We film and inspect harbours, rivers and coast for our clients, mostly from small boats.
We need a waterproof hexacopter camera drone that lands on water, films above and just below the surface, and takes off again. We run and repair our machines ourselves.

1. Volume: 150 a year. Works cost aim: 2,400 euros each without packs and camera, with at most 40,000 euros of tooling.
2. Mass ready to fly, with packs and camera: 4.7 kg.
3. It must lift 2 kg of extra payload.
4. Time aloft on one charge, without the payload: 0.38 h.
5. It uses two of our stock packs: 22.2 V, 7 Ah, 138 x 48 x 58 mm, 0.83 kg each, with XT90 connectors.
6. It carries our action camera: 59 x 41 x 21 mm, 85 g, with its plug in the back.
7. The horizon must stay steady while the craft leans up to 20 degrees any way. In a hover the camera must also look straight down.
8. It floats level in fresh and salt water, and can film below the surface while it floats.
9. No water may get in during rain, spray, or ten minutes upside down in the water.
10. It works in air up to 35 °C, also at full payload.
11. With propellers off it must fit our transport case, 750 x 380 x 240 mm inside. Stowing takes no tools.
12. Packs are changed on the boat, by hand.
13. Propellers, motors and arms must each be replaceable by our own technician with hand tools and a soldering iron.

The designer's answer:

**What has to fly, and what has to fit**

The case is the hard limit. A flat six-rotor ring inside 380 mm could have a radius of about 196 mm, so its propellers would have to be under 196 mm. I want 305 mm ones: ideal hover power goes with the inverse of diameter, so the small ones would take 1.56 times the power. I put the rotors on a 345 mm radius, which leaves 40 mm between neighbouring propeller circles, and fold the frame. Two arms stay fixed along the case's length, 740 mm over their motor mounts, and the other four fold toward them.

At 4.7 kg each rotor carries 7.7 N. The ideal power is 50 W a rotor; at about 50% efficiency the craft takes 620 W. Direct-drive 3508 motors of 415 rpm/V give 16 N at full thrust. Their torque at 20 A is 60 / (2π x 415) x 20 = 0.46 N m, and about 0.30 N m lasts.

**A hull that is one vessel**

Everything that must stay dry goes into one hull, except the satellite receiver, which has its own sealed housing on the hub. Two bonded halves would put a long seam near or under the water. At 150 a year a rotational mould is affordable, so the hull is one closed PA6 shell, nominally 2.5 mm thick, with its openings routed afterwards. Two foam floats, 82 mm across and 285 mm long, widen its stance on the water.

The camera needs a window in the leaning bow. A flat pane would be cheaper, but with the camera this far forward the middle of the level lens stands about 14 mm outside the bow face. A flat pane would push the whole gimbal aft, deeper behind the sill. I take a thermoformed acrylic dome, 2.2 mm thick.

Dome and hatch sit on 3 mm closed-cell sponge squeezed to 2 mm. At 35 kPa that takes about 14 N at each of 16 quarter-turn clips, which open by hand. The covers' screws and the hub's standoffs go into closed rivet nuts set from outside, so no water follows their threads.

A sealed hull breathes as it cools: 8 K on 5.8 L of air is about 150 mL. One tube with a membrane vent lets that air through and stops water. A second vented tube goes straight to the barometer, because the hull's air would lag behind a climb.

**Arms**

A fixed arm is a 16 x 14 mm tube in two clamps. Full thrust acts 276 mm outside the outer clamp: 16 x 276 / 166 = 27 MPa, and the tip rises about 1.4 mm. Carbon tubes would save about 90 g over six arms. The cost aim decides for 6061-T6, and for laser-cut aluminium hub plates, although mass is tight.

A folding arm turns on a 5 mm pin between the plates, in a printed nylon socket with a reamed bore. A loose locking pin would get lost overboard, so an acetal snap clip holds the arm open. Its solid fork takes the thrust, 16 x 317.5 / 35.25 = 144 N, and two sprung jaws beside it only keep the tube in. I estimate that a wet arm leaves the clip at 1.5 N m, against 0.46 N m from its motor. Folded, the tubes rest on the outer clamps after 55.7 degrees, before the motors meet.

The extra load hangs in a sling from the two fixed arms, because hull and floats stand on their undersides and leave no room there. Its ring hangs 0.4 m below the keel; at 0.2 m the legs would rub on the floats. The loops lie on the tubes 260 mm from the middle, where 2 kg draws each one inward with 9.8 x 260 / 578 = 4.4 N. A smooth tube wouldn't hold them, so a second inner clamp on each fixed arm, closed by its own bolt, stops the loop. The sling, with legs of 0.63 m, comes in the box; before take-off it is laid out below the arms, clear of the propellers.

**Spending the tooling money**

Tools go where they pay: the hull's mould, the dome's plug, the heat sinks' extrusion die, and injection moulds for clips (2,400 a year), motor mounts (900) and mount caps (900). The hatch, tray, battery sled and cradle are printed in PA12. Gimbal yokes are laser-cut and bent; clamps, snap clips and brackets are milled.

**Heat in a sealed box**

Each speed controller loses about 2.4 W in a hover with payload. Into the hull's air it passes perhaps 0.04 W/K, so it would run 60 K above air that is already warm. So each controller, and the video transmitter, sits on an aluminium bracket whose two bosses pass the side wall to a finned sink under the float. The threads are blind and the bracket is bedded in sealant. A fan spreads the remaining heat to the hull's skin.

**Camera and trim**

Three bought gimbal motors with encoders are joined by bent 5052 sheet. The camera sits 9 mm off centre to balance the tilt motor. Even 5 mm of imbalance asks only 0.83 N x 0.005 m = 0.004 N m of the 0.05 N m there. Tabs, fingers and horns on the sheet parts stop each axis 3 degrees past its range.

The packs set the trim. With the centre of gravity on the line of the fixed arms the rotors would share the load evenly, but this hull would sit on its stern. I place the packs' middle 8 mm ahead of that line. By my estimate the craft then floats level with the water 61.5 mm above the keel. The level lens has its centre at 59 mm, so it straddles the surface; tilted 45 degrees down, all of it looks out below the waterline. The price is a centre of gravity about 25 mm ahead of the fixed arms: in a hover the front rotors give 9.7 N and the rear ones 7.5 N.

**Wiring, assembly, service**

Both packs are strapped to a sled that slides in by the hatch and plugs itself in; drawing it back isolates the craft. Each pack has its own 12 AWG pair to the distribution board. Three leads for each motor pass a sealed roof grommet and run inside the arm. All the board's leads end in plugs, so it is soldered on the bench.

Gaskets, rivet nuts, brackets and sinks go on first, then the floats. The hub is built upside down on its clamp screws and set on four standoffs. Drives, board, cradle and tray follow, then the gimbal through the bow, the dome, the packs and the hatch. Propellers come last.

**Check against the brief**

- Volume and cost: the processes suit 150 a year. Cost is not costed; the aluminium frame, printed parts and few moulds serve it. Neither the 2,400 euros nor the 40,000 for tooling is shown yet, and both need makers' prices before release.
- Mass: missed. I estimate 5.28 kg, 12% over; aluminium and the heat sinks are part of that. Carbon tubes would give back only 90 of the 580 g. I put the hull, hub plates and printed parts at about 0.65, 0.13 and 0.28 kg; the other 490 g would be 46% of that, before stronger motors add theirs, and thinner walls can't give so much. Hull and frame need a lighter construction; whether it reaches 4.7 kg, and what it costs, has to be worked out.
- Payload: missed as drawn, and to be tested once the changes below are made. The thrust is there, 96 N against 7.28 x 9.81 = 71 N. With the load under the middle, the front rotors give about 13 of their 16 N, which is a thin reserve for gusts. If full thrust takes the full 0.46 N m, 13 N takes 0.37, more than the 0.30 that lasts. The craft needs stronger motors and matching speed controllers, which last at more than 0.37 N m and keep a reserve for gusts, though they add mass. Their size has to be worked out from the lighter craft's mass and from this propeller's measured thrust and torque. The model that follows has neither the lighter construction nor these motors and controllers yet, and both hold up its release. How the load swings in its sling is to be tested as well, and a wide picture straight down has the load in it.
- Time aloft: to be tested, and probably missed with a reserve. The packs hold 311 Wh. At 5.28 kg the power rises to about 740 W, so 0.42 h to empty and 0.34 h with a fifth kept back. To keep that fifth over 0.38 h it may draw 311 x 0.8 / 0.38 = 655 W, so it must come down to about 4.87 kg, stronger motors included.
- Packs and camera: met; the sled's bay, 97.6 x 138.6 mm, takes two packs of 48 x 138 mm, the pockets ahead of it take their XT90 sockets, and the camera's bar, 41.4 mm inside, takes its 41 mm and leaves the plug free.
- Steady horizon: met in range; pan and roll turn 25 degrees each way, and tilt goes 30 degrees up, for a lean of 20. How steady the picture stays in gusts is to be tested.
- Straight down: met in a level hover, with no range left for a nose-up lean. The hull's sill also takes an estimated 12% of a wide frame, and nothing of a narrow one. Both points stay open: for wind from astern the tilt's range and stop must go further past 90 degrees, and the camera must sit further forward in a deeper dome, because the bow below the sill would cut into the frame as well, unless a narrow frame will do, which the buyer has still to be asked.
- Floating level and filming below the surface: to be tested, in fresh and salt water, as are landing and taking off again. At 4.7 kg the craft would float about 6 mm higher, 580 cm³ over some 980 cm² of waterline area, so the packs' place and the lens's height must then be checked again.
- Watertightness: to be tested. The floats displace 3.0 L, less than the craft weighs, so a flooded hull may sink; how much more foam would keep it up has to be worked out.
- Heat: to be tested. I expect the transmitter, the hottest part, at a little over 80 °C in 35 °C air. Its maker has to confirm that it bears this, or it needs a larger sink. At full payload the present motors would probably overheat, so that test needs the stronger ones.
- Case: met, at 740 x 374 x 237 mm in 750 x 380 x 240 mm; propellers unscrew and arms fold by hand. Only friction and the case hold the arms folded.
- Pack change by hand: met; six clips, the hatch, one sled.
- Repairs: met for propellers and motors, to be tested for arms. Propellers unscrew, and a motor is four screws and three solder joints. A folding arm is awkward: its lower pivot screw faces the roof, 21 mm away, so it takes a short key, or lifting the hub against the sealed leads of all six arms. At the rear the satellite receiver's housing must come off too.

design.py (build123d, millimetres) builds the pieces and their assembly, and ends with product, the parts list, where each made piece names the folder of its shop programs. Its other words: bodies: what moves as one, the first standing still; joins: how the copies of a body hold; joints: a tree, each at 0 in the pose drawn; after: joints that move first; holds_by: the pair that keeps a setting, or hand, or load; loose: taken away before the rest moves; stops: copies that meet at the end of a range; followers: pushed along until they touch; cables: drawn only; order: each copy with the way it comes from, and how far; show: about six seconds of the product at work; comes_out: pulls right out; limbs: a latch, tab or flap that bends as part of its piece; yearly: how many are made in a year; spec: the ratings, loads, sizes and flows of such a product; drives: what moves each axis; tools: tool points with their payload; balances: it walks, flies, swims or balances. Part 1 of 3:

FILE: design.py
"""Waterproof six-rotor camera drone: a sealed hull with a bow dome and two floats, under a folding frame."""

import functools
import math

from build123d import *


WALL, ROOF_Z = 2.5, 144
CEILING_Z = ROOF_Z - WALL
BOW_LEAN, BOW_Y, DOME_Z = 38, -126, 71  # the bow face leans forward from its foot at BOW_Y
STERN_LEAN, STERN_Y, HATCH_Z = 11, 133, 62
FLOAT_D, CORE_D, FLOAT_BORE = 82, 35, 33
FLOAT_FRONT, FLOAT_REAR = Vector(136, -164, 41), Vector(116, 120, 46)  # ends of the float's axis on the +x side
STRIP = (50, 24, 2.5)  # hook-and-loop strip
STRIP_GAP, STRIP_YS = 1.5, (-62, -8, 44)
BLEND_ACROSS = {"bilge": 12, "cove": 22, "shoulder": 15, "valley": 16, "hood": 11}  # how far each edge's blend reaches
BLEND_ALONG = {"bilge": (6, 12, 20, 20, 6), "cove": (7, 25, 25, 18, 6), "shoulder": (7, 28, 30, 18, 6),
               "valley": (9, 30, 30, 18, 6), "hood": (20, 35, 22, 10, 7)}
BLEND_STEPS = 7
ANTENNA_XY, LAMP_XY = (-61, -27), (-85, 71)  # on the side deck
GROMMET_HOLE, GROMMET_BORE, GROMMET_D, GROMMET_LIP = 8, 5, 12, 1.5
GROMMET_GRIP = 0.5  # a free bore is this much under the stem or tube that it seals on
BREATHER_HOLE, BREATHER_D, BREATHER_BORE, BREATHER_GROMMET_D = 6, 4, 2, 9
BREATHER_X, BREATHER_Y = 5, -15
BREATHER_END_Z, STATIC_Z, STATIC_BEND_R = 130, 107, 14  # one tube ends under the roof, the other on the barometer's port
VENT_D, VENT_H, BARB_D, BARB_L, BARB_BORE = 7.6, 4, 2.6, 6, 1.4  # a membrane vent caps each tube inside the foam ball
WIRE_HOLES = [(21, 0), (18.5, 14.5), (-18.5, 14.5), (-21, 0), (-18.5, -14.5), (18.5, -14.5)]  # one for each arm
SLOT, SLOT_Y, SLOT_COVER, SLOT_SCREW = (8, 16), 4, (29, 22, 2), 10  # for the satellite receiver's plug, under the hub's middle hole
GPS_CABLE_D, SLOT_NOTCH, POTTING = 3, 3.6, (12, 2)
NUT_D, NUT_L, NUT_THREAD, NUT_HEAD_D, NUT_HEAD_T = 5, 15, (4, 13), 7.5, 1  # every screw in the hull goes into a closed, sealed rivet nut that is set from outside
PHASE_D, STRANDS = 1.8, ((1, 1, 1), (1, -1, -1), (-1, 1, -1))  # a motor's three leads, in radii from their bundle's middle

# ---- Covers
DOME_RIM, DOME_RIM_R, DOME_T = (160, 136), 30, 2.2
DOME_BUBBLE = (75, 63, 39)  # half width, half height, rise
BOW_OPENING, BOW_OPENING_R = (144, 120), 25
HATCH, HATCH_R, HATCH_T, HATCH_BAND = (120, 90), 11, DOME_T, (104, 32, 2)
HATCH_OPENING, HATCH_OPENING_R = (108, 78), 7
GASKET_T, GASKET_FITTED = 3, 2  # soft closed-cell EPDM sponge, 35 kPa at this squeeze: 14 N on each clip
CLIP_D, CLIP_H, CLIP_REACH, CLIP_SEAT, CLIP_GAP, CLIP_EDGE = 8, 8, 8, 4.5, 0.5, 0.4
CLIP_TONGUE, CLIP_LAND, CLIP_RAMP, CLIP_ENTRY = 6.5, 1.5, 15, 0.8  # the tongue's width
DOME_CLIP_X, DOME_CLIP_Y, HATCH_CLIP_X = 42, 32, 28
DOME_LOW_CLIP_Y, DOME_CORNER_CLIP, DOME_BOTTOM_CLIP_X = -24, 48, 26  # under water the clips stand 56 apart at most

STANDOFF_H, STANDOFF_FLATS, STANDOFF_STUD, STANDOFF_THREAD, STANDOFF_XY = 20, 5.5, 10, 10, 33.5
PLATE_T, PLATE_GAP = 2, 22
LOWER_Z = ROOF_Z + NUT_HEAD_T + STANDOFF_H
ARM_Z = LOWER_Z + PLATE_T + PLATE_GAP / 2
UPPER_Z = ARM_Z + PLATE_GAP / 2
HUB_TOP = UPPER_Z + PLATE_T
PLATE_CORNERS = [(70, 18), (52, 50), (19, 69)]  # one quarter of the twelve
PLATE_HOLE_D, ACCESS_D, PLATE_BOLT_D = 44, 3, 2.9
SIDE_WINDOW, END_WINDOW = (31, 57, 16), (25, 55, 17)  # triangles: apex, base, half width
CLAMP_XS, CLAMP_Y, CLAMP_T, CLAMP_SLIT, SHIM_T = (29.5, 66), 10.5, 6, 1, 1
INNER_CLAMP_W, OUTER_CLAMP_W = 27, 39  # the outer one's ends stop the folded arms
CLAMP_H = PLATE_GAP - 2 * SHIM_T
CLAMP_BORE, CLAMP_LEAD_IN, ARM_PIN_D = 16.1, 0.5, 2  # a pin through the inner clamp sets a fixed arm's reach and roll
PIVOT_R, PIVOT_D, PIVOT_THREAD, PIVOT_CHAMFER, TAP_DRILL = 27.5, 5, 6, 0.3, 2.05
SOCKET, SOCKET_FROM, SOCKET_R, SOCKET_SEAT, SOCKET_LUG, SOCKET_HEEL = (21.6, 20.6), 3.5, 18.3, 5, 5, 12.5
PIVOT_BORE, WAVE_WASHER = 5.05, (5.3, 10, 0.5)  # the washer holds the socket down on the lower plate
CROSS_PIN_X, CROSS_PIN_D, CROSS_PIN_L = 12, 3, 20
SNAP_R, SNAP_FACES, SNAP_BACK, SNAP_SCREWS, SNAP_JAW, SNAP_NOTCH = 62.5, (-3.5, 4), 21, (8.5, 16.5), 6.5, (13, 8)
FORK_PLAY, FORK_LEAD_IN = 0.05, (2.5, 1)
# The sprung jaws
# They sit 0.35 open on the tube and open 1.3 to let it by, at 1.8% strain: wet, an arm leaves at 1.5 N m, and its motor's peak is 0.46.
JAW_W, JAW_SLIT, JAW_LEAD, JAW_FILLET, JAW_BENDS_AT, JAW_OPENS = 12, 1, 22, 3.5, (6.3, 9), 8
JAW_TIP, JAW_LIP, JAW_CROWN, JAW_ROOT = 9.2, (-3.8, 6.7), (-1.2, 8), (11, 7.3)
GPS_Y, GPS_D, GPS_H, GPS_WALL, GPS_TAPE, GPS_PUCK = 45.5, 50, 9.5, 1.5, (38, 1.5), (42, 7)
GPS_MOUTH, GPS_CABLE_Z = (4.5, 5.5), 3
BALL_D, BALL_Z = 22, HUB_TOP + 8
VENT_Z = BALL_Z - VENT_H / 2
ANTENNA_STEM = [(-77, -18, 167), (-79, -14, 181), (-83, -16, 205), (-85, -19, 221)]
ANTENNA_HEAD = (26, 14)

# ---- Arms and rotors
ROTOR_R, ARM_ANGLES = 345, (0, 60, 120, 180, 240, 300)
FOLD_WAY = {60: -1, 120: 1, 240: -1, 300: 1}  # toward the nearest fixed arm
ROTOR_WAY = (-1, 1, -1, 1, -1, 1)  # 1: anticlockwise from above
BLADE_ANGLES = (90, 148, 31, 92.5, 154.5, 27.5)
TUBE_D, TUBE_WALL, TUBE_BURR, FIXED_TUBE_FROM, TUBE_TO = 16, 1, 0.3, 26, 319
FOLD_TUBE_FROM = PIVOT_R + SOCKET_SEAT
LOAD_R = 255  # here a second inner clamp on each fixed arm stops the loop of the payload's sling
SLEEVE_FROM, SLEEVE_TO, SLEEVE_W, SLEEVE_H, MOUNT_BOLT_X = -51, -22, 20, 21, -40.5  # measured from the rotor's axis
MOUNT_SCREWS = [(-16.5, 17), (-16.5, -17), (19.8, 14), (19.8, -14)]
MOUNT_OUTLINE = [(-22, 11), (-20, 20.5), (-12, 20.5), (-8, 17.5), (14, 17.5), (23, 17), (23, 9), (25, 5)]  # one side
MOUNT_TOP, MOUNT_DEPTH, MOUNT_WALL, MOUNT_SEAM, MOUNT_RAIL, SLEEVE_BEVEL = 1, 8, 2.5, 0.8, 1.3, 4.5
MOUNT_BOLT_HOLE = 2.6  # in the tube; the motor plates lie on a flat table while the bolts are drawn tight
MOTOR_PATTERN, MOTOR_D, MOTOR_H, MOTOR_BASE, STATOR = (19, 16), 39, 24, (31, 4.5), (35, 8)
MOTOR_Z = MOUNT_TOP + PLATE_T
PROP_D, PROP_PITCH, PROP_HUB, PROP_THREAD = 305, 107, (22, 12), (6, 7)
BLADE_ROOT = 8
BLADE = [(6, 6.5, 4.6), (7.2, 15.5, 3.6), (8.1, 21, 3), (8.4, 20.4, 2.7), (8, 17.2, 2.4), (7.4, 14, 2.1), (6.9, 11.3, 1.8), (6.3, 9.1, 1.6),
         (5.8, 7.4, 1.3), (5.2, 6, 1.1)]  # leading edge, trailing edge and thickness, at even steps from root to tip

# ---- Inside the hull
# The packs ride on a tray that slides out by the hatch; pushed home, it plugs them in. Their place is a compromise between air and water:
# the centre of gravity lies ahead of the fixed arms, so that the craft floats level with the lens at the waterline.
PACK, PACK_X, PACK_Y, PACK_OUTLET = (48, 138, 58), 24.5, -8, (16, 10, 10)
SLED_Z, SLED_W, SLED_EDGE, SLED_CHAMFER, SLED_PLAY, SLED_T, SLED_FENCE, SLED_TAIL = 25, 105, 5, 3, 0.4, 2, 10, 122.5  # its tail is 1 mm from the shut hatch
PACK_Z, STRAP_YS, STRAP_W, STRAP_T = SLED_Z + 2 * SLED_T, (PACK_Y - 40, PACK_Y + 40), 20, 1.5
XT90, XT90_NOSE, XT90_LENGTHS, XT90_PITCH, XT90_PIN = (21, 10), (18, 7), (12, 11, 16), 11, 4.5  # the lengths of grip, nose and plug
XT90_AT, XT90_GAP = Vector(43, PACK_Y - PACK[1] / 2 - 27, PACK_Z + XT90[0] / 2), 2  # the socket's shoulder, on the +x side
RAIL_T, RAIL_BED, RAIL_LIP, RAIL_FOOT, RAIL_FOOT_TO, RAIL_TO = 2, 12, 2.2, 16, 48, 108
CRADLE_TOE = (6, 1)  # length and rise of the bevel under the cradle's nose, where the floor turns up into the bow
ESC, ESC_YS, ESC_Z, TIE_Z = (44, 26, 9), (-54, -2, 50), 37, 58
BULLET_D, BULLET_PIN, BULLET_SLEEVE, BULLET_PLACES, SUPPLY_X = 3.5, 6, (4.2, 12), [(14, -2.2), (14, 2.2), (18.2, 0)], -16
BOARD, BOARD_R, BOARD_T, BOARD_Y, BOARD_STAND = (50, 60), 3, 1.6, -80, 6.5
BOARD_PEGS = [(13, 26), (-13, 26)]
BOARD_FEET = [*BOARD_PEGS, (0, -27)]
BOARD_ESC_X, BOARD_ESC_YS, BOARD_ESC_PITCH = 21.5, (-10, 4, 18), 6
BOARD_MAIN_Y, BOARD_MAIN_PITCH, BOARD_AUX, BOARD_AUX_PITCH = -22, 14, (18.5, -26), 5.4
TRAY_Z, TRAY_T = 116, 3
TRAY_OUTLINE = [(62, -37), (62, -132), (40, -140), (40, -206), (26, -206), (26, -132)]  # one side
TRAY_POSTS, POST_D = [(22, -42), (-22, -42), (33, -200), (-33, -200)], 8
TRAY_RIB, TRAY_RIB_Y = (8, 64, 4), -162
TRAY_SLOTS = [(0, -96, 42, 8), (50, -100, 10, 4), (-50, -100, 10, 4)]
XT30, XT30_PITCH, XT30_PIN, TRAY_PLUG_AT = (10.2, 5.2, 10), 5, (2, 5), (50, -126)
FAN_AT, FAN_S, FAN_T, FAN_PITCH, FAN_BORE, FAN_HUB = (41, -76), 40, 10, 32, 37.4, 21
MODULES = {  # size, and the middle of the taped face
    "Flight controller": ((32.5, 45.5, 18.5), (0, -68, TRAY_Z)),
    "Radio receiver": ((25, 47, 14), (-46, -74, TRAY_Z)),
    "Power module": ((27.5, 39.5, 8), (-43, -76, TRAY_Z + TRAY_T)),
    "Overlay board": ((24, 28, 8), (-43, -116, TRAY_Z + TRAY_T)),
    "Gimbal controller": ((42, 19, 8), (0, -121.5, TRAY_Z + TRAY_T)),
}
TRANSMITTER, TRANSMITTER_Y = (40, 26, 14), -106  # on the side wall, in line with the speed controllers
BOW_FLARE = (0.3, 1)  # there the wall stands this far out of the flat side, and at this angle

# ---- Cooling. Each speed controller and the transmitter has an aluminium bracket, whose two bosses pass the side wall to a heat sink under the float
SINK_Z, BOSS_D, BOSS_HOLE, BOSS_PITCH, BOSS_CHAMFER, BOSS_THREAD, BOSS_DRILL = 21, 10, 11, 20, 0.5, 4.7, 5.5  # the bosses' height over the keel; their holes are blind
BRACKET, BRACKET_T, BRACKET_FOOT, BRACKET_LEDGE, BRACKET_BED = (40, 36), 2, 9, 1.5, 1  # its foot reaches so far under the bosses; it is bedded in sealant
LEDGE_Y, PAD = ESC_Z - ESC[1] / 2 - SINK_Z, (38, 22, 0.5)
SINK_L, SINK_T, SINK_HOLE, SINK_BEVEL, SINK_RIB, SINK_PLAY, SINK_R = 50, 2, 2.9, 1, 1, 0.3, 0.4  # two ribs on its back take the bosses between them
FIN_T, FIN_PITCH, FIN_FROM_Z, FIN_HEIGHTS = 1.2, 3.7, 3.5, (19, 13, 9, 4)  # from the lowest up; their tips follow the float
BOSS_L = BRACKET_BED + WALL + SINK_PLAY + SINK_RIB
BOSSES = [(side * BOSS_PITCH / 2, 0) for side in (1, -1)]

GIMBAL_AT, CAMERA_SHIFT = Vector(0, -172, 66), 9  # where the three axes cross, so that the lens looks down past the sill; the camera's shift balances the tilt motor
CAMERA_AT, CAMERA, LENS = GIMBAL_AT + (CAMERA_SHIFT, 0, 0), (59, 21, 41), (22, 7, -13, -7)  # it hangs head down; lens: diameter, length, x, z
GIMBAL_MOTOR_D, GIMBAL_MOTOR_H, GIMBAL_PCD, GIMBAL_BORE, BUSH_D = 28, 16, 14, 4, 5
YOKE_T, YOKE_W, YOKE_BEND_R = 2, 24, 2
PAN_Z, ROLL_BACK, TILT_X = 112, 36.5, 27  # where each rotor's face lies, the last two from where the axes cross
DAMPER_XY, DAMPER_D, DAMPER_NECK, GIMBAL_SCREW = 17, 11, 5, (33, 14)
DAMPER_H, GIMBAL_PLATE = PAN_Z + GIMBAL_MOTOR_H - TRAY_Z, 2 * DAMPER_XY + 12
GIMBAL_RANGES, STOP_PAST = {"pan": (-25, 25), "roll": (-25, 25), "tilt": (-30, 90)}, 3  # the controller's; the end stops lie just past them
FINGER_W, FINGER_R, FINGER_L = 8, 16, GIMBAL_MOTOR_H + YOKE_T  # a yoke's end is bent over its motor, and stops the next yoke between two horns
FINGER_ANGLES, HORN_W, HORN_REACH = {"roll": 90, "tilt": 180}, 3, FINGER_R + YOKE_T  # from the next yoke's leg, with the camera level
PAN_TAB = (5, 8)  # width and straight length of the two tabs that stop the pan yoke
CAMERA_BAR_X, CAMERA_BAR_W, CAMERA_BAR_T, CAMERA_BAR_GAP, CAMERA_BAR_SEAT, EAR_D = 14, 8, 7, 0.6, 7, 10
CAMERA_EAR = (CAMERA[2] + CAMERA_BAR_T) / 2
CAMERA_PLUG, CAMERA_PORT, CAMERA_PLUG_X, SENSOR, SENSOR_X = (8, 22, 5), (2.5, 18, 4), 28, (14, 14, 3), -7  # the camera's port is in its back; the sensor is on the cradle's back

# ---- Fasteners
INSERT_D, INSERT_L, INSERT_DEPTH = 3.5, 4, 5
CLEAR = {2: 2.4, 2.5: 2.7, 3: 3.4}
CAP_HEAD = {2: (3.8, 2, 1.5), 2.5: (4.5, 2.5, 2), 3: (5.5, 3, 2.5)}  # diameter, height, key
BUTTON_HEAD = {2.5: (4.7, 1.4, 1.5), 3: (5.7, 1.65, 2)}
LOCK_NUT = (5, 2, 2.75)  # M2.5: across flats, hexagon's height, height
CLINCH_NUT = (4.2, 0.9, 6.3, 1.5)  # M2.5: shank and body
SUNK_HEAD = {2.5: (5.6, 1.5), 3: (6.72, 2)}  # diameter, key
TAPPING_L, TAPPING_PILOT = 9.5, 1.8
DRAFT, PIN_DRAFT = 1.5, 0.6

UP = (Align.CENTER, Align.CENTER, Align.MIN)
DOWN = (Align.CENTER, Align.CENTER, Align.MAX)
OVER = Rot(180, 0, 0)


def sin(degrees):
    return math.sin(math.radians(degrees))


def cos(degrees):
    return math.cos(math.radians(degrees))


def tan(degrees):
    return math.tan(math.radians(degrees))


def fourfold(x, y):
    return [(x, y), (-x, y), (-x, -y), (x, -y)]


# ---------------------------------------------------------------- the hull's lines
def on_bow(x, z):
    return Vector(x, BOW_Y - z * tan(BOW_LEAN), z)


def on_stern(x, z):
    return Vector(x, STERN_Y - z * tan(STERN_LEAN), z)


def float_axis(y):
    return FLOAT_FRONT + (FLOAT_REAR - FLOAT_FRONT) * ((y - FLOAT_FRONT.Y) / (FLOAT_REAR.Y - FLOAT_FRONT.Y))


def on_side(y, z):
    return Vector(float_axis(y).X - FLOAT_D / 2 - STRIP_GAP, y, z)


def side_plane(side, y, z, depth=0.0):
    """On the flat side beside a float, looking out; with a depth, on its inner face, looking in."""
    flip = lambda v: Vector(side * v.X, v.Y, v.Z)
    along = flip(on_side(1, 0) - on_side(0, 0)).normalized()
    out = along.cross(Vector(0, 0, side))
    return Plane(flip(on_side(y, z)) - out * depth, along, -out if depth else out)


def bracket_place(side, y, out=0.0, turn=0.0):
    """On the side wall's outer skin, between a bracket's bosses: z looks in, and y is up."""
    skin = side_plane(side, y, SINK_Z).offset(out)
    return Plane(skin.origin, skin.z_dir.cross(Vector(0, 0, 1)), -skin.z_dir).location * Rot(0, side * turn, 0)


BOW = Plane(on_bow(0, DOME_Z), (1, 0, 0), (0, -cos(BOW_LEAN), -sin(BOW_LEAN)))
STERN = Plane(on_stern(0, HATCH_Z), (-1, 0, 0), (0, cos(STERN_LEAN), sin(STERN_LEAN)))
OPENINGS = {  # cut along the keel: where, the size as seen from there, the corners' radius
    "bow": (Plane(BOW.origin, (1, 0, 0), (0, -1, 0)), (BOW_OPENING[0], BOW_OPENING[1] * cos(BOW_LEAN)), BOW_OPENING_R),
    "transom": (Plane(STERN.offset(-WALL / 2).origin, (-1, 0, 0), (0, 1, 0)), (HATCH_OPENING[0], HATCH_OPENING[1] * cos(STERN_LEAN)), HATCH_OPENING_R),
}
HULL_LINES = {  # the sharp corners of the +x half, from the bow face to the transom
    "bilge": [on_bow(86, 4), on_bow(92, 0), on_side(-90, 0), on_side(-40, 0), on_side(70, 0), on_stern(74, 3), on_stern(68.5, 8.5)],
    "cove": [on_bow(89, 56), on_bow(95, 56), on_side(-112, 84), on_side(-40, 86), on_side(66, 88), on_stern(74, 60), on_stern(68.5, 60)],
    "shoulder": [on_bow(89, 78), on_bow(95, 78), Vector(146, -108, 82), Vector(138, -40, 84), Vector(124, 72, 87), on_stern(74, 84), on_stern(68.5, 82)],
    "valley": [on_bow(88, 100), on_bow(95, 102), Vector(84, -122, 113), Vector(73, -55, 128), Vector(70, 52, 129), on_stern(71, 100), on_stern(66, 98)],
    "hood": [on_bow(81, 132), on_bow(95, ROOF_Z), Vector(69, -135, ROOF_Z), Vector(50, -62, ROOF_Z), Vector(50, 50, ROOF_Z), on_stern(60, 120), on_stern(57, 115)],
}


def blend(before, corner, after, leg, whole=(False, False)):
    """Points on the arc that rounds a corner, leg along each edge."""
    start, end = (p if full else corner + (p - corner) * min(leg / (p - corner).length, 0.45) for p, full in zip((before, after), whole))
    weight = sin((before - corner).get_angle(after - corner) / 2)
    shares = [((1 - t) ** 2, 2 * weight * t * (1 - t), t * t) for t in (k / (BLEND_STEPS - 1) for k in range(BLEND_STEPS))]
    return [(start * u + corner * v + end * w) / (u + v + w) for u, v, w in shares]


def between(a, b, shares):
    return [a + (b - a) * share for share in shares]


@functools.cache
def hull_sections():
    """Rings of points round the hull from bow to stern, with every edge blended."""
    lines, sections = [], []
    for name, corners in HULL_LINES.items():
        arcs = [blend(*corners[k:k + 3], leg, (k == 0, k == len(corners) - 3)) for k, leg in enumerate(BLEND_ALONG[name])]
        steps = [k / (BLEND_STEPS - 1) for k in range(1, BLEND_STEPS - 1)]
        lines.append(arcs[0] + [p for a, b in zip(arcs, arcs[1:]) for p in between(a[-1], b[0], steps) + b])
    legs = [*BLEND_ACROSS.values(), *reversed(BLEND_ACROSS.values())]
    for half in zip(*lines):
        ring = [*half, *(Vector(-p.X, p.Y, p.Z) for p in reversed(half))]
        arcs = [blend(ring[k - 1], ring[k], ring[(k + 1) % len(ring)], leg) for k, leg in enumerate(legs)]
        sections.append([p for a, b in zip(arcs[-1:] + arcs, arcs) for p in between(a[-1], b[0], (0.15, 0.5, 0.85)) + b])
    return sections


def inner_sections(depth):
    outer = hull_sections()
    tangent = lambda a, b, c: (b - a) / (b - a).length ** 2 + (c - b) / (c - b).length ** 2
    rings = [[p + tangent(ring[j - 1], p, ring[(j + 1) % len(ring)]).cross(tangent(fore[j], p, aft[j])).normalized() * depth for j, p in enumerate(ring)]
             for fore, ring, aft in zip(outer, outer[1:], outer[2:])]
    return [[p - BOW.z_dir * depth for p in outer[0]], *rings, [p - STERN.z_dir * depth for p in outer[-1]]]


@functools.cache
def hull_body(depth=0.0):
    """The hull as a solid, or the room that lies depth inside it."""
    sections = inner_sections(depth) if depth else hull_sections()
    rings = [Wire([Edge.make_bspline(points, range(len(points) + 1), 3, periodic=True)]) for points in sections]
    bands = [Shell.make_loft(rings[k:k + BLEND_STEPS]).face() for k in range(0, len(rings) - 1, BLEND_STEPS - 1)]
    return Solid(Shell([Face(rings[0]), *bands, Face(rings[-1])]))


@functools.cache
def on_deck(x, y):
    point, normal = max(hull_body().faces_intersected_by_axis(Axis((x, y, ROOF_Z), (0, 0, -1)))[0].find_intersection_points(Axis((x, y, 0), (0, 0, 1))), key=lambda hit: hit[0].Z)
    return Plane(point, z_dir=normal if normal.Z > 0 else -normal)


def clip_at(x, y, outward, radius=0.0):
    """A clip beside a cover's edge, with its tongue over the cover; radius: of the corner that x."""
    return Pos(x, y) * Rot(0, 0, outward + 180) * Pos(-radius - CLIP_GAP - CLIP_D / 2, 0)


DOME_CLIPS = [BOW.location * at for side in (1, -1) for at in (
    clip_at(side * DOME_CLIP_X, DOME_RIM[1] / 2, 90), *(clip_at(side * DOME_RIM[0] / 2, y, 90 - side * 90) for y in (DOME_CLIP_Y, DOME_LOW_CLIP_Y)),
    clip_at(side * (DOME_RIM[0] / 2 - DOME_RIM_R), DOME_RIM_R - DOME_RIM[1] / 2, 90 - side * (90 + DOME_CORNER_CLIP), DOME_RIM_R),
    clip_at(side * DOME_BOTTOM_CLIP_X, -DOME_RIM[1] / 2, -90))]
HATCH_CLIPS = [STERN.location * at for side in (1, -1) for at in (
    clip_at(side * HATCH[0] / 2, 0, 90 - side * 90), *(clip_at(side * HATCH_CLIP_X, end * HATCH[1] / 2, end * 90) for end in (1, -1)))]
CLIPS = DOME_CLIPS + HATCH_CLIPS
STANDOFFS = fourfold(STANDOFF_XY, STANDOFF_XY)
BREATHERS = [(BREATHER_X, BREATHER_Y), (-BREATHER_X, BREATHER_Y)]
SLOT_SCREWS = [(SLOT_SCREW, SLOT_Y), (-SLOT_SCREW, SLOT_Y)]
ROOF_NUTS = [Pos(x, y, ROOF_Z) for x, y in STANDOFFS + SLOT_SCREWS]
COOLED = [*(bracket_place(1 if cos(a) > 0 else -1, ESC_YS[1 + round(sin(a))]) for a in ARM_ANGLES), bracket_place(-1, TRANSMITTER_Y, *BOW_FLARE)]


def hull_holes():
    """Every drilled hole: its place on the outer skin, and its diameter."""
    roof = [(WIRE_HOLES, GROMMET_HOLE), (BREATHERS, BREATHER_HOLE)]
    return [*((Pos(x, y, ROOF_Z), d) for places, d in roof for x, y in places), *((at, NUT_D) for at in CLIPS + ROOF_NUTS),
            *((on_deck(*xy).location, GROMMET_HOLE) for xy in (ANTENNA_XY, LAMP_XY)), *((at * Pos(boss) * OVER, BOSS_HOLE) for at in COOLED for boss in BOSSES)]


# ---------------------------------------------------------------- hull, covers and floats
def make_hull():
    with BuildPart() as hull:
        add(hull_body())
        add(hull_body(WALL), mode=Mode.SUBTRACT)
        with BuildSketch(Plane.XY.offset(ROOF_Z)), Locations((0, SLOT_Y)):
            SlotOverall(SLOT[1], SLOT[0], rotation=90)
        extrude(amount=WALL + 1, both=True, mode=Mode.SUBTRACT)
        for plane, size, radius in OPENINGS.values():
            with BuildSketch(plane):
                RectangleRounded(*size, radius)
            extrude(amount=size[1] / 2, both=True, mode=Mode.SUBTRACT)
        for d in {d for _, d in hull_holes()}:
            with Locations(*(at for at, size in hull_holes() if size == d)):
                Cylinder(d / 2, 2 * (WALL + 1), mode=Mode.SUBTRACT)
    return hull.part


def bubble(inset):
    """Half an ellipsoid on z = 0: the dome's outside, or inset from it."""
    a, b, rise = DOME_BUBBLE[0] - inset, DOME_BUBBLE[1] - inset, DOME_BUBBLE[2] + DOME_T - inset
    with BuildPart() as half:
        with BuildSketch(Plane.XZ):
            Ellipse(a, rise)
            Rectangle(a, rise, align=(Align.MIN, Align.MIN), mode=Mode.INTERSECT)
        revolve(axis=Axis.Z)
    return half.part.solid().transform_geometry(Matrix([[1, 0, 0, 0], [0, b / a, 0, 0], [0, 0, 1, 0]]))


def make_dome():
    with BuildPart() as dome:
        with BuildSketch():
            RectangleRounded(*DOME_RIM, DOME_RIM_R)
        extrude(amount=DOME_T)
        add(bubble(0))
        add(bubble(DOME_T), mode=Mode.SUBTRACT)
    return dome.part


def gasket(outside, outer_r, inside, inner_r):
    with BuildPart() as ring:
        with BuildSketch():
            RectangleRounded(*outside, outer_r)
            RectangleRounded(*inside, inner_r, mode=Mode.SUBTRACT)
        extrude(amount=GASKET_T)
    return ring.part


def make_dome_gasket():
    return gasket(DOME_RIM, DOME_RIM_R, BOW_OPENING, BOW_OPENING_R)


def make_hatch_gasket():
    return gasket(HATCH, HATCH_R, HATCH_OPENING, HATCH_OPENING_R)


def make_hatch():
    with BuildPart() as hatch:
        with BuildSketch():
            RectangleRounded(*HATCH, HATCH_R)
        extrude(amount=HATCH_T)
        with BuildSketch(Plane.XY.offset(HATCH_T)):
            RectangleRounded(*HATCH_BAND[:2], 2)  # name panel, clear of the side clips
        extrude(amount=HATCH_BAND[2])
        chamfer(hatch.edges().group_by(Axis.Z)[-1], 0.8)
        with BuildSketch():  # spigot and ribs
            RectangleRounded(HATCH_OPENING[0] - 1, HATCH_OPENING[1] - 1, HATCH_OPENING_R - 0.5)
            with GridLocations((HATCH_OPENING[0] - 3) / 3, (HATCH_OPENING[1] - 3) / 2, 3, 2):
                RectangleRounded((HATCH_OPENING[0] - 3) / 3 - 2, (HATCH_OPENING[1] - 3) / 2 - 2, HATCH_OPENING_R - 2.5, mode=Mode.SUBTRACT)
        extrude(amount=-GASKET_FITTED - WALL)
        chamfer(hatch.faces().sort_by(Axis.Z)[0].outer_wire().edges(), 0.6)
    return hatch.part


def make_cover_clip():
    """The screw is the z axis, and the tongue points along +x. It shuts clockwise, and rides up onto the cover by a ramp."""
    under, half = GASKET_FITTED + HATCH_T, CLIP_TONGUE / 2
    ramp = CLIP_TONGUE - CLIP_LAND - CLIP_ENTRY
    rise = under + ramp * tan(CLIP_RAMP)
    with BuildPart() as clip:
        with BuildSketch(Plane.XY.offset(CLIP_H - CLIP_EDGE)):
            SlotCenterPoint((CLIP_REACH / 2, 0), (0, 0), CLIP_TONGUE)
        extrude(amount=under + CLIP_EDGE - CLIP_H, taper=DRAFT)
        with BuildSketch(Plane.YZ):
            Polygon((-half, under), (half - CLIP_LAND, under), (CLIP_ENTRY - half, rise), (-half, rise + CLIP_ENTRY), align=None)
        extrude(amount=2 * CLIP_REACH, both=True, mode=Mode.SUBTRACT)
        with BuildSketch(Plane.XY.offset(CLIP_H - CLIP_EDGE)):
            Circle(CLIP_D / 2)
        extrude(amount=NUT_HEAD_T + CLIP_EDGE - CLIP_H, taper=DRAFT)
        extrude(clip.faces().sort_by(Axis.Z)[-1], CLIP_EDGE, taper=45)
        with BuildSketch(Plane.XY.offset(CLIP_H)):
            Circle(CAP_HEAD[3][0] / 2 + 0.2)
        extrude(amount=CLIP_SEAT - CLIP_H, taper=DRAFT, mode=Mode.SUBTRACT)
        Hole(3.3 / 2)
    return clip.part


def foam_length(outside, bore):
    with BuildPart() as foam:
        with BuildSketch():
            Circle(outside / 2)
            if bore:
                Circle(bore / 2, mode=Mode.SUBTRACT)
        extrude(amount=FLOAT_L)
    return foam.part


FLOAT_L = round((FLOAT_REAR - FLOAT_FRONT).length)


def make_float():
    return foam_length(FLOAT_D, FLOAT_BORE)


def make_float_core():
    return foam_length(CORE_D, 0)


def make_slot_cover():
    with BuildPart() as cover:
        with BuildSketch():
            SlotOverall(*SLOT_COVER[:2])
            with GridLocations(2 * SLOT_SCREW, 0, 2, 1):
                Circle(CLEAR[3] / 2, mode=Mode.SUBTRACT)
            with Locations((0, SLOT_COVER[1] / 2)):
                SlotCenterToCenter(SLOT_COVER[1], SLOT_NOTCH, rotation=90, mode=Mode.SUBTRACT)  # the cable slides in from the side
        extrude(amount=SLOT_COVER[2])
    return cover.part


def make_cable_potting():
    """Sealant that beds the slot cover round its nuts' heads, and fills its notch round the cable; the cover lies on z = 0."""
    with BuildPart() as potting:
        with Locations((0, 0, SLOT_COVER[2])):
            Cylinder(POTTING[0] / 2, POTTING[1], align=UP)
        fillet(potting.edges().group_by(Axis.Z)[-1], POTTING[1] - 0.2)
        with BuildSketch():
            Circle(SLOT_NOTCH / 2)
            Rectangle(SLOT_NOTCH, SLOT_COVER[1] / 2, align=(Align.CENTER, Align.MIN))
        extrude(amount=SLOT_COVER[2])
        with BuildSketch():
            SlotOverall(*SLOT_COVER[:2])
            with GridLocations(2 * SLOT_SCREW, 0, 2, 1):
                Circle(NUT_HEAD_D / 2, mode=Mode.SUBTRACT)
        extrude(amount=-NUT_HEAD_T)
        Hole(GPS_CABLE_D / 2)
    return potting.part


def make_lead_potting():
    """Sealant under a roof grommet and between its three leads; the ceiling is z = 0, and the arm lies along +x."""
    with BuildPart() as potting:
        Cylinder(GROMMET_D / 2 + 1.2, GROMMET_LIP + POTTING[1], align=DOWN)
        fillet(potting.edges().group_by(Axis.Z)[0], POTTING[1])
        Cylinder(GROMMET_D / 2, GROMMET_LIP, align=DOWN, mode=Mode.SUBTRACT)
        Cylinder((GROMMET_BORE - GROMMET_GRIP) / 2, 2 * WALL)
        with Locations(*((x * PHASE_D / 2, y * PHASE_D / 2) for x, y, _ in STRANDS)):
            Hole(PHASE_D / 2 + 0.02)
    return potting.part


def make_gps_potting():
    """Sealant in the mouth of the receiver's housing."""
    with BuildPart() as potting:
        with BuildSketch(Plane.XZ.offset(GPS_D / 2 - GPS_WALL)):
            SlotOverall(2 * GPS_MOUTH[1], GPS_MOUTH[0], rotation=90)
            Rectangle(GPS_D, GPS_D, align=(Align.CENTER, Align.MAX), mode=Mode.SUBTRACT)
            with Locations((0, GPS_CABLE_Z - 0.4)):
                Circle(GPS_CABLE_D / 2, mode=Mode.SUBTRACT)
        extrude(amount=GPS_WALL - 0.3)
    return potting.part


# ---------------------------------------------------------------- hub
def arm_place(angle, r=0.0):
    return Rot(0, 0, angle) * Pos(r, 0, ARM_Z)


def snap_place(angle):
    """On a folding arm, with +y the way that it opens."""
    return arm_place(angle, SNAP_R) * (Pos() if FOLD_WAY[angle] < 0 else OVER)


CLAMP_SCREWS = [p for x in CLAMP_XS for p in fourfold(x, CLAMP_Y)]
PIVOTS = [tuple(arm_place(a, PIVOT_R).position)[:2] for a in FOLD_WAY]
SNAP_HOLES = [tuple((snap_place(a) * Pos(0, y)).position)[:2] for a in FOLD_WAY for y in SNAP_SCREWS]


def hub_plate(standoff_hole):
    quarter = PLATE_CORNERS
    half = quarter + [(-x, y) for x, y in reversed(quarter)]
    with BuildSketch() as plate:
        Polygon(*half, *((-x, -y) for x, y in half), align=None)
        fillet(plate.vertices(), 6)
        for (apex, base, width), turns in ((SIDE_WINDOW, (0, 180)), (END_WINDOW, (90, 270))):
            with BuildSketch(mode=Mode.PRIVATE) as window:
                Polygon((apex, 0), (base, -width), (base, width), align=None)
                fillet(window.vertices(), 1.2)
            for turn in turns:
                add(window.sketch.rotate(Axis.Z, turn), mode=Mode.SUBTRACT)
        Circle(PLATE_HOLE_D / 2, mode=Mode.SUBTRACT)
        with Locations(*CLAMP_SCREWS, *PIVOTS, *SNAP_HOLES):
            Circle(PLATE_BOLT_D / 2, mode=Mode.SUBTRACT)
        with Locations(*STANDOFFS):
            Circle(standoff_hole / 2, mode=Mode.SUBTRACT)
    return plate.sketch


def make_upper_plate():
    with BuildPart() as plate:
        extrude(hub_plate(ACCESS_D), PLATE_T)
        with Locations(*((x, y, PLATE_T) for x, y in PIVOTS + SNAP_HOLES)):
            CounterSinkHole(PLATE_BOLT_D / 2, SUNK_HEAD[2.5][0] / 2, counter_sink_angle=90)
    return plate.part


def make_lower_plate():
    with BuildPart() as plate:
        extrude(hub_plate(CLEAR[3]), PLATE_T)
        with Locations(*((x, y, PLATE_T) for x, y in STANDOFFS)):
            CounterSinkHole(CLEAR[3] / 2, SUNK_HEAD[3][0] / 2, counter_sink_angle=90)
        with Locations(*(Pos(x, y) * OVER for x, y in PIVOTS + SNAP_HOLES)):
            CounterSinkHole(PLATE_BOLT_D / 2, SUNK_HEAD[2.5][0] / 2, counter_sink_angle=90)
    return plate.part


def arm_clamp(width, pinned):
    """The tube's axis is z; the screws run along y, one of them across the slit."""
    with BuildPart() as clamp:
        with BuildSketch():
            Rectangle(width, CLAMP_H)
            Circle(CLAMP_BORE / 2, mode=Mode.SUBTRACT)
        extrude(amount=CLAMP_T / 2, both=True)
        chamfer(clamp.edges().filter_by(GeomType.CIRCLE), CLAMP_LEAD_IN)
        Box(width, CLAMP_SLIT, CLAMP_T, align=(Align.MIN, Align.CENTER, Align.CENTER), mode=Mode.SUBTRACT)
        with Locations(Plane.XZ):
            if pinned:
                Hole(ARM_PIN_D / 2)
            with Locations((CLAMP_Y, 0), (-CLAMP_Y, 0)):
                Hole(CLEAR[2.5] / 2)
    return clamp.part


def make_inner_clamp():
    return arm_clamp(INNER_CLAMP_W, True)


def make_outer_clamp():
    return arm_clamp(OUTER_CLAMP_W, False)


def make_pivot_pin():
    with BuildPart() as pin:
        Cylinder(PIVOT_D / 2, PLATE_GAP, align=UP)
        chamfer(pin.edges().filter_by(GeomType.CIRCLE), PIVOT_CHAMFER)
        Hole(TAP_DRILL / 2)
        with Locations((0, 0, 0), (0, 0, PLATE_GAP - PIVOT_THREAD)):
            Cylinder(2.5 / 2, PIVOT_THREAD, align=UP, mode=Mode.SUBTRACT)
    return pin.part


def octagon(width, height, cut):
    with BuildSketch(mode=Mode.PRIVATE) as section:
        Rectangle(width, height)
        chamfer(section.vertices(), cut)
    return section.sketch


def make_fold_socket():
    """The pivot is the z axis, and the tube runs along +x."""
    half = SOCKET[1] / 2
    with BuildPart() as socket:
        with BuildSketch(Plane.YZ.offset(SOCKET_FROM)):
            add(octagon(*SOCKET, (SOCKET[0] - SOCKET_HEEL) / 2))
        extrude(amount=SOCKET_R)
        Cylinder(SOCKET_R, PLATE_GAP, mode=Mode.INTERSECT)  # swings past the snap clip and the standoff's screw
        with BuildSketch(Plane.XY.offset(half - SOCKET_LUG), Plane.XY.offset(-half)):
            SlotCenterPoint((SOCKET_FROM / 2, 0), (0, 0), SOCKET_HEEL)
        extrude(amount=SOCKET_LUG)
        with BuildSketch(Plane.XY.offset(-half)):
            Circle(WAVE_WASHER[1] / 2)  # bears on the lower plate
        extrude(amount=half - PLATE_GAP / 2)
        with BuildSketch(Plane.YZ.offset(SOCKET_SEAT)):
            Circle(TUBE_D / 2 + 0.1)
        extrude(amount=SOCKET_R, mode=Mode.SUBTRACT)
        with Locations(Plane.YZ.offset(SOCKET_R)):
            Cone(TUBE_D / 2, TUBE_D / 2 + 0.7, 3, align=DOWN, mode=Mode.SUBTRACT)  # lead-in
        with BuildSketch(Plane.YZ.offset(SOCKET_FROM)):
            Ellipse(TUBE_D / 2 - TUBE_WALL, half - SOCKET_LUG - 0.3)  # the leads come out between the lugs
        extrude(amount=SOCKET_R, mode=Mode.SUBTRACT)
        Hole(PIVOT_BORE / 2)
        with Locations((CROSS_PIN_X, 0)):
            Hole(CROSS_PIN_D / 2)
    return socket.part


def both_jaws(*upper):
    """A section that is open toward -y, from the corners of its upper half."""
    with BuildSketch(mode=Mode.PRIVATE) as section:
        Polygon(*upper, *((y, -z) for y, z in reversed(upper)), align=None)
    return section.sketch


def fork_section():
    r, half, (lead, flare) = TUBE_D / 2 + FORK_PLAY, PLATE_GAP / 2, FORK_LEAD_IN
    with BuildSketch(mode=Mode.PRIVATE) as section:
        add(both_jaws((SNAP_BACK, half), (-SNAP_JAW, half), (-SNAP_JAW, r + flare), (lead - SNAP_JAW, r), (-FORK_PLAY, r)))
        with Locations((-FORK_PLAY, 0)):
            Circle(r, mode=Mode.SUBTRACT)
        with Locations((SNAP_BACK, 0)):
            SlotOverall(2 * (SNAP_BACK - SNAP_NOTCH[0]), SNAP_NOTCH[1], mode=Mode.SUBTRACT)
    return section.sketch


def jaw_section():
    half, mouth = PLATE_GAP / 2, JAW_LIP[1] + (JAW_LIP[0] + SNAP_JAW) * tan(JAW_LEAD)
    with BuildSketch(mode=Mode.PRIVATE) as section:
        add(both_jaws((SNAP_BACK, half), (JAW_ROOT[0], half), (-SNAP_JAW, JAW_TIP), (-SNAP_JAW, mouth), JAW_LIP, JAW_CROWN, JAW_ROOT))
        for corner in (JAW_CROWN, JAW_ROOT):
            fillet(section.vertices().filter_by(lambda v: math.dist((v.X, abs(v.Y)), corner) < 0.01), JAW_FILLET)
    return section.sketch


JAW_FROM = SNAP_FACES[0] - JAW_SLIT - JAW_W


def make_snap_clip():
    """The tube lies along x and leaves toward -y. A solid fork passes its thrust to the plates, and beside it two sprung jaws draw it into the fork."""
    near, far = SNAP_FACES
    with BuildPart() as clip:
        extrude(Plane.YZ.offset(near) * fork_section(), far - near, dir=(1, 0, 0))
        extrude(Plane.YZ.offset(JAW_FROM) * jaw_section(), JAW_W, dir=(1, 0, 0))
        with Locations((near, SNAP_BACK)):
            Box(JAW_SLIT, SNAP_BACK - JAW_ROOT[0], PLATE_GAP, align=(Align.MAX, Align.MAX, Align.CENTER))
        for face in (Plane.XY, Plane.XY.rotated((0, 180, 0))):
            with Locations(face.offset(PLATE_GAP / 2)), Locations(*((0, y) for y in SNAP_SCREWS)):
                Hole(INSERT_D / 2, INSERT_DEPTH)
    return clip.part


def make_gps_base():
    with BuildPart() as base:
        Cylinder(GPS_D / 2, GPS_WALL, align=UP)
        with BuildSketch(Plane.XY.offset(GPS_WALL)):
            Circle(GPS_D / 2 - GPS_WALL - 0.2)
            Circle(GPS_PUCK[0] / 2 + 0.4, mode=Mode.SUBTRACT)
            Rectangle(6, GPS_D, align=(Align.CENTER, Align.MAX), mode=Mode.SUBTRACT)
        extrude(amount=4)
    return base.part


def make_gps_cap():
    with BuildPart() as cap:
        Cylinder(GPS_D / 2, GPS_H, align=UP)
        chamfer(cap.edges().group_by(Axis.Z)[-1], 0.5)
        with Locations((0, -GPS_D / 2)):
            Box(8, 6, GPS_H - 2, align=UP)  # hood over the cable
        Cylinder(GPS_D / 2 - GPS_WALL, GPS_H - GPS_WALL, align=UP, mode=Mode.SUBTRACT)
        with BuildSketch(Plane.XZ):
            SlotOverall(2 * GPS_MOUTH[1], GPS_MOUTH[0], rotation=90)
        extrude(amount=GPS_D, mode=Mode.SUBTRACT)
    return cap.part


def make_gps_tape():
    with BuildPart() as tape:
        Cylinder(GPS_TAPE[0] / 2, GPS_TAPE[1], align=UP)
    return tape.part


# ---------------------------------------------------------------- arms
def arm_tube(start, holes):
    """Along x, measured from the hub's middle."""
    with BuildPart() as tube:
        with BuildSketch(Plane.YZ.offset(start)):
            Circle(TUBE_D / 2)
            Circle(TUBE_D / 2 - TUBE_WALL, mode=Mode.SUBTRACT)
        extrude(amount=TUBE_TO - start)
        chamfer(tube.edges().filter_by(GeomType.CIRCLE).group_by(SortBy.RADIUS)[0], TUBE_BURR)  # spares the leads
        for x, d in holes:
            with Locations((x, 0)):
                Cylinder(d / 2, 2 * TUBE_D, mode=Mode.SUBTRACT)
    return tube.part


FIXED_TUBE_HOLES = [(CLAMP_XS[0], ARM_PIN_D), (ROTOR_R + MOUNT_BOLT_X, MOUNT_BOLT_HOLE)]
FOLD_TUBE_HOLES = [(PIVOT_R + CROSS_PIN_X, CROSS_PIN_D), FIXED_TUBE_HOLES[1]]


def make_fixed_arm_tube():
    return arm_tube(FIXED_TUBE_FROM, FIXED_TUBE_HOLES)


def make_folding_arm_tube():
    return arm_tube(FOLD_TUBE_FROM, FOLD_TUBE_HOLES)


def mount_outline():
    with BuildSketch(mode=Mode.PRIVATE) as outline:
        Polygon(*((x, -y) for x, y in MOUNT_OUTLINE), *reversed(MOUNT_OUTLINE), align=None)
        fillet(outline.vertices().filter_by(lambda v: v.X > SLEEVE_TO), 3)
    return outline.sketch

MOTOR_SCREWS = [(r / 2 * cos(a), r / 2 * sin(a)) for r, a in zip(2 * MOTOR_PATTERN, (45, 135, 225, 315))]


def tube_seat(leads_to):
    """The room for the tube, and beyond its end the way for the leads. Both open upward, and half of a sleeve is sunk round them."""
    with BuildPart(mode=Mode.PRIVATE) as seat:
        for d, end in ((TUBE_D, TUBE_TO - ROTOR_R), (TUBE_D - 4 * TUBE_WALL, leads_to)):
            with BuildSketch(Plane.YZ.offset(SLEEVE_FROM - 2)):
                Circle(d / 2)
                Rectangle(d, TUBE_D, align=(Align.CENTER, Align.MIN))
            extrude(amount=end - SLEEVE_FROM + 2)
    return seat.part


def half_sleeve(seam, rail):
    """What lies under the tube, from the face at z = seam down, with side rails so deep."""
    length = SLEEVE_TO - SLEEVE_FROM
    with BuildPart(mode=Mode.PRIVATE) as sleeve:
        with BuildSketch(Plane.XY.offset(seam)), Locations((SLEEVE_FROM + length / 2, 0)):
            Rectangle(length, SLEEVE_W)
        extrude(amount=-SLEEVE_H / 2 - seam, taper=DRAFT)
        chamfer(sleeve.edges().filter_by(Axis.X).group_by(Axis.Z)[0], SLEEVE_BEVEL)
        with BuildSketch(Plane.XY.offset(seam)), Locations((SLEEVE_FROM + length / 2, 0)):
            Rectangle(length, SLEEVE_W + 2 * MOUNT_RAIL)
        extrude(amount=-rail, taper=DRAFT)
    return sleeve.part


def make_motor_mount():
    """The rotor's axis is z, and the tube comes from -x. The mould parts where the plate lies."""
    parting = Plane.XY.offset(MOUNT_TOP)
    with BuildPart() as mount:
        add(half_sleeve(MOUNT_TOP, MOUNT_DEPTH - 2))
        extrude(parting * mount_outline(), -MOUNT_DEPTH, taper=DRAFT)
        with BuildSketch(parting), Locations((SLEEVE_TO, 0)):
            Rectangle(3, SLEEVE_W + 2 * MOUNT_RAIL)  # ties the sleeve to the frame
        extrude(amount=2 - MOUNT_DEPTH, taper=DRAFT)
        with BuildSketch(parting.offset(-MOUNT_DEPTH)):
            RectangleRounded(-2 * SLEEVE_TO - 3, 2 * (17.5 - MOUNT_WALL), 9)  # open, so that it drains
            with Locations((-11.5, 0)):
                SlotOverall(2 * (MOUNT_OUTLINE[1][1] - MOUNT_WALL), 5, rotation=90)  # cores out the rear lugs
        extrude(amount=MOUNT_DEPTH, taper=DRAFT, mode=Mode.SUBTRACT)
        add(tube_seat(SLEEVE_TO + 2), mode=Mode.SUBTRACT)
        with Locations((MOUNT_BOLT_X, 0)):
            Hole(CLEAR[2.5] / 2)
        with BuildSketch(parting), Locations(*MOUNT_SCREWS):
            Circle(TAPPING_PILOT / 2)
        extrude(amount=-MOUNT_DEPTH, taper=PIN_DRAFT, mode=Mode.SUBTRACT)
    return mount.part


def make_mount_cap():
    """It lies on its back, as it is moulded. Its bolt draws it down on the tube, across the open seam."""
    with BuildPart() as cap:
        add(half_sleeve(-MOUNT_TOP - MOUNT_SEAM, 2))
        with Locations(*(Pos(MOUNT_BOLT_X + x, 0, -SLEEVE_H / 2) * Rot(0, 0, -20) for x in (-6, 6.5, 11.5))):
            Box(2, SLEEVE_W, 1.6, mode=Mode.SUBTRACT)  # three slanted grooves
        add(tube_seat(SLEEVE_TO - 2), mode=Mode.SUBTRACT)
        with Locations((MOUNT_BOLT_X, 0)):
            Hole(CLEAR[2.5] / 2)
    return cap.part


def make_motor_plate():
    with BuildPart() as plate:
        with BuildSketch():
            add(mount_outline())
            with Locations((SLEEVE_TO + 0.3, 0)):
                Rectangle(10, 50, align=(Align.MAX, Align.CENTER), mode=Mode.SUBTRACT)
            Circle(4, mode=Mode.SUBTRACT)
            with Locations(*MOTOR_SCREWS):  # 16 x 19 motor pattern
                Circle(CLEAR[3] / 2, mode=Mode.SUBTRACT)
            with Locations(*MOUNT_SCREWS):
                Circle(CLEAR[2] / 2 + 0.1, mode=Mode.SUBTRACT)
            with Locations((-17, 4.5), (-17, -4.5), (19, 0)):
                Circle(2.5, mode=Mode.SUBTRACT)
        extrude(amount=PLATE_T)
    return plate.part


# ---------------------------------------------------------------- inside the hull
SLED_NOSE = XT90_AT.Y - XT90_GAP + 0.2
RAIL_X, CRADLE_FROM = SLED_W / 2 + SLED_PLAY, XT90_AT.Y - XT90_GAP - XT90_LENGTHS[2] - RAIL_T


def make_battery_sled():
    """It runs on z = 0, and is drawn out by the bar at its tail."""
    edge, bay, deck = SLED_W / 2, (2 * PACK_X + PACK[0] + 0.6, PACK[1] + 0.6), 2 * SLED_T
    fence, runner = RAIL_X - RAIL_LIP - SLED_PLAY, XT90_AT.X - XT90[1] / 2 - 2
    pocket = Pos(XT90_AT.X, XT90_AT.Y + XT90_LENGTHS[0] / 2, deck)
    with BuildPart() as sled:
        with BuildSketch(Plane.XZ.offset(-SLED_NOSE)):
            Polygon((runner, 0), (edge - SLED_CHAMFER, 0), (edge, SLED_CHAMFER), (edge, SLED_EDGE), (fence, SLED_EDGE), (fence, SLED_FENCE),
                    (bay[0] / 2, SLED_FENCE), (bay[0] / 2, deck), (runner, deck), align=None)
        extrude(amount=SLED_NOSE - SLED_TAIL)
        chamfer(sled.edges().filter_by(Axis.Z).group_by(Axis.Y)[0].sort_by(Axis.X)[-1], 1.5)  # leads into the rail
        with Locations(pocket):  # holds the pack's socket against push and pull
            Box(XT90[1] + 4, XT90_LENGTHS[0] + 2 * (XT90_AT.Y - SLED_NOSE), XT90[0] + 1.5, align=UP)
            Box(XT90[1] + 0.4, XT90_LENGTHS[0] + 0.4, XT90[0] + 0.1, align=UP, mode=Mode.SUBTRACT)
            Box(XT90_NOSE[1] + 0.4, XT90[0], 2 * XT90[0], align=UP, mode=Mode.SUBTRACT)
        with BuildSketch(Plane.XZ.offset(-pocket.position.Y)), Locations((XT90_AT.X, deck + XT90[0])):
            Trapezoid(XT90[1] - 0.8, 1.5, 110, align=(Align.CENTER, Align.MIN))  # leaves a barb on each side
        extrude(amount=XT90_LENGTHS[0] / 2 + 0.2, both=True, mode=Mode.SUBTRACT)
        mirror(about=Plane.YZ)
        with Locations((0, PACK_Y, SLED_T)):
            Box(2 * fence, bay[1] + 2 * SLED_T, SLED_FENCE - SLED_T, align=UP)
            Box(8, bay[1] + 2 * SLED_T, SLED_T, align=DOWN)  # keel
        with Locations((0, PACK_Y, deck)):
            Box(*bay, SLED_FENCE, align=UP, mode=Mode.SUBTRACT)
        with BuildSketch(Plane.XZ), Locations((0, SLED_T)):
            Rectangle(2 * fence, 4 * SLED_FENCE)
            Rectangle(2 * PACK_X + PACK[0] - 1, SLED_T, align=(Align.CENTER, Align.MIN), mode=Mode.SUBTRACT)
        way = extrude(amount=STRAP_W / 2 + 1, both=True, mode=Mode.PRIVATE)
        with Locations(*((0, y) for y in STRAP_YS)):
            add(way, mode=Mode.SUBTRACT)  # a strap goes round the deck here
        with BuildSketch(Plane.YZ), Locations((SLED_TAIL, 0)):
            RectangleRounded(6, SLED_FENCE, 2, align=(Align.MAX, Align.MIN))
        extrude(amount=bay[0] / 2, both=True)
    return sled.part


def make_battery_cradle():
    """It stands on the hull's floor, at z = 0: two rails with lips, a middle rail, and a tower for each pack's plug."""
    bed, outside, inside = SLED_Z - WALL, RAIL_X + RAIL_T, XT90_AT.X - XT90[1] / 2 - RAIL_T
    lip, seat, ties = bed + SLED_EDGE + SLED_PLAY, PACK_Z - WALL, (SLED_NOSE + 14, RAIL_FOOT_TO - 2, RAIL_TO - 2)
    with BuildPart() as cradle:
        with BuildSketch(Plane.XZ.offset(-SLED_NOSE)):
            Polygon((RAIL_X, bed / 2), (outside, bed / 2), (outside, lip + RAIL_T), (RAIL_X - RAIL_LIP, lip + RAIL_T), (RAIL_X - RAIL_LIP, lip), (RAIL_X, lip), (RAIL_X, bed),
                    (RAIL_X - RAIL_BED, bed), (RAIL_X - RAIL_BED, bed - RAIL_T), (RAIL_X, bed - 2 * RAIL_T), align=None)
        extrude(amount=SLED_NOSE - RAIL_TO)
        with Locations(Pos(0, RAIL_TO, lip) * Rot(12, 0, 0)):
            Box(2 * RAIL_X, 16, 2.4, mode=Mode.SUBTRACT)  # lead-in under the lip
        with Locations((outside, CRADLE_FROM)):  # the foot is bonded where the floor is flat
            for width, length, height in ((RAIL_FOOT, RAIL_FOOT_TO - CRADLE_FROM, RAIL_T), (RAIL_T, RAIL_FOOT_TO - CRADLE_FROM, bed),
                                          (outside - inside, SLED_NOSE - CRADLE_FROM, seat + XT90[0])):
                Box(width, length, height, align=(Align.MAX, Align.MIN, Align.MIN))
        with Locations((RAIL_X, CRADLE_FROM, RAIL_T)):
            Box(RAIL_X - inside - RAIL_T, XT90_LENGTHS[2], seat - 2 * RAIL_T, align=(Align.MAX, Align.MIN, Align.MIN), mode=Mode.SUBTRACT)
        with Locations((XT90_AT.X, CRADLE_FROM + RAIL_T, seat)):
            Box(XT90[1] + 0.4, XT90_LENGTHS[2] + 1, XT90[0], align=(Align.CENTER, Align.MIN, Align.MIN), mode=Mode.SUBTRACT)
        with BuildSketch(Plane.YZ), Locations((CRADLE_FROM, 0)):
            Polygon((0, 0), (CRADLE_TOE[0], 0), (0, CRADLE_TOE[1]), align=None)
        extrude(amount=outside, mode=Mode.SUBTRACT)
        mirror(about=Plane.YZ)
        with Locations(*((0, y, bed / 2) for y in ties)):
            Box(2 * outside, RAIL_T, bed / 2 - RAIL_T, align=UP)
        with Locations((0, (ties[0] + ties[1]) / 2)):
            Box(RAIL_T + 1, ties[1] - ties[0] + RAIL_T, bed, align=UP)
    return cradle.part


def bracket_outline():
    with BuildSketch(mode=Mode.PRIVATE) as outline, Locations((0, -BRACKET_FOOT)):
        Rectangle(*BRACKET, align=(Align.CENTER, Align.MIN))
    return outline.sketch


def make_controller_bracket():
    """It lies in its bed on z = 0. The unit stands on the ledge; the bosses' holes are blind, so that no water follows a thread."""
    with BuildPart() as bracket:
        extrude(bracket_outline(), BRACKET_T)
        with Locations((0, -BRACKET_FOOT, BRACKET_T)):
            Box(BRACKET[0], BRACKET_FOOT + LEDGE_Y, BRACKET_LEDGE, align=(Align.CENTER, Align.MIN, Align.MIN))
        with Locations(*BOSSES):
            Cylinder(BOSS_D / 2, BOSS_L, align=DOWN)
        chamfer(bracket.edges().group_by(Axis.Z)[0], BOSS_CHAMFER)
        with Locations(*((x, y, -BOSS_L) for x, y in BOSSES)):
            Cylinder(TAP_DRILL / 2, BOSS_DRILL, align=UP, mode=Mode.SUBTRACT)
            Cylinder(2.5 / 2, BOSS_THREAD, align=UP, mode=Mode.SUBTRACT)
    return bracket.part


def make_bracket_potting():
    """Sealant that beds a bracket, and fills the wall's holes round its bosses; the bracket lies on z = 0."""
    with BuildPart() as potting:
        extrude(bracket_outline(), -BRACKET_BED)
        with Locations(*BOSSES):
            Cylinder(BOSS_HOLE / 2, BRACKET_BED + WALL, align=DOWN)
            Hole(BOSS_D / 2)
    return potting.part


def sink_section():
    groove, foot = BOSS_D / 2 + SINK_PLAY, FIN_FROM_Z - SINK_Z
    with BuildSketch(mode=Mode.PRIVATE) as section:
        with Locations((foot, 0)):
            Rectangle(groove + FIN_T - foot, SINK_T, align=Align.MIN)
        chamfer(section.vertices().group_by(Axis.X)[-1].sort_by(Axis.Y)[-1], SINK_BEVEL)  # clears the float
        with GridLocations(2 * groove + FIN_T, 0, 2, 1):
            Rectangle(FIN_T, SINK_RIB, align=(Align.CENTER, Align.MAX))
        for k, height in enumerate(FIN_HEIGHTS):
            with Locations((foot + k * FIN_PITCH, SINK_T)):
                Rectangle(FIN_T, height, align=Align.MIN)
        fillet(section.vertices(), SINK_R)
    return section.sketch


def make_heat_sink():
    """It seats on the bosses at z = 0, on waterproof thermal grease, and y is up. Its fins run fore and aft, in the air under the hull or in the water."""
    with BuildPart() as sink:
        extrude(Plane.YZ * sink_section(), SINK_L / 2, both=True)
        with Locations(*BOSSES):
            Hole(SINK_HOLE / 2)
    return sink.part


def make_board():
    """Distribution board; its parts are on top."""
    with BuildPart() as board:
        with BuildSketch():
            RectangleRounded(*BOARD, BOARD_R)
            Circle(CLEAR[2.5] / 2, mode=Mode.SUBTRACT)
            with Locations(*BOARD_PEGS):
                Circle(CLEAR[2.5] / 2, mode=Mode.SUBTRACT)
            with Locations((0, BOARD_MAIN_Y)), GridLocations(BOARD_MAIN_PITCH, 0, 2, 1):  # for the leads
                Circle(4.4 / 2, mode=Mode.SUBTRACT)
            with Locations(*((side * BOARD_AUX[0], BOARD_AUX[1]) for side in (1, -1))), GridLocations(BOARD_AUX_PITCH, 0, 2, 1):
                Circle(1.75 / 2, mode=Mode.SUBTRACT)
            with Locations(*((0, y) for y in BOARD_ESC_YS)), GridLocations(2 * BOARD_ESC_X, BOARD_ESC_PITCH, 2, 2):
                Circle(2.15 / 2, mode=Mode.SUBTRACT)
        extrude(amount=BOARD_T)
    return board.part


def make_board_mount():
    with BuildPart() as mount:
        with BuildSketch():
            RectangleRounded(34, BOARD[1], 4)
        extrude(amount=1.5)
        Cylinder(4, BOARD_STAND, align=UP)
        with Locations(*BOARD_FEET):
            Cylinder(2.5, BOARD_STAND, align=UP)
        with Locations(*BOARD_PEGS):
            Cylinder(1.15, BOARD_STAND + BOARD_T, align=UP)
        with Locations((0, 0, BOARD_STAND)):
            Hole(INSERT_D / 2, INSERT_L + 1.2)
    return mount.part


GIMBAL_SCREWS = [(GIMBAL_AT.X + x, GIMBAL_AT.Y + y) for x, y in fourfold(*GIMBAL_SCREW)]
FAN_SCREWS = [(FAN_AT[0] + x, FAN_AT[1] + y) for x, y in fourfold(FAN_PITCH / 2, FAN_PITCH / 2)]
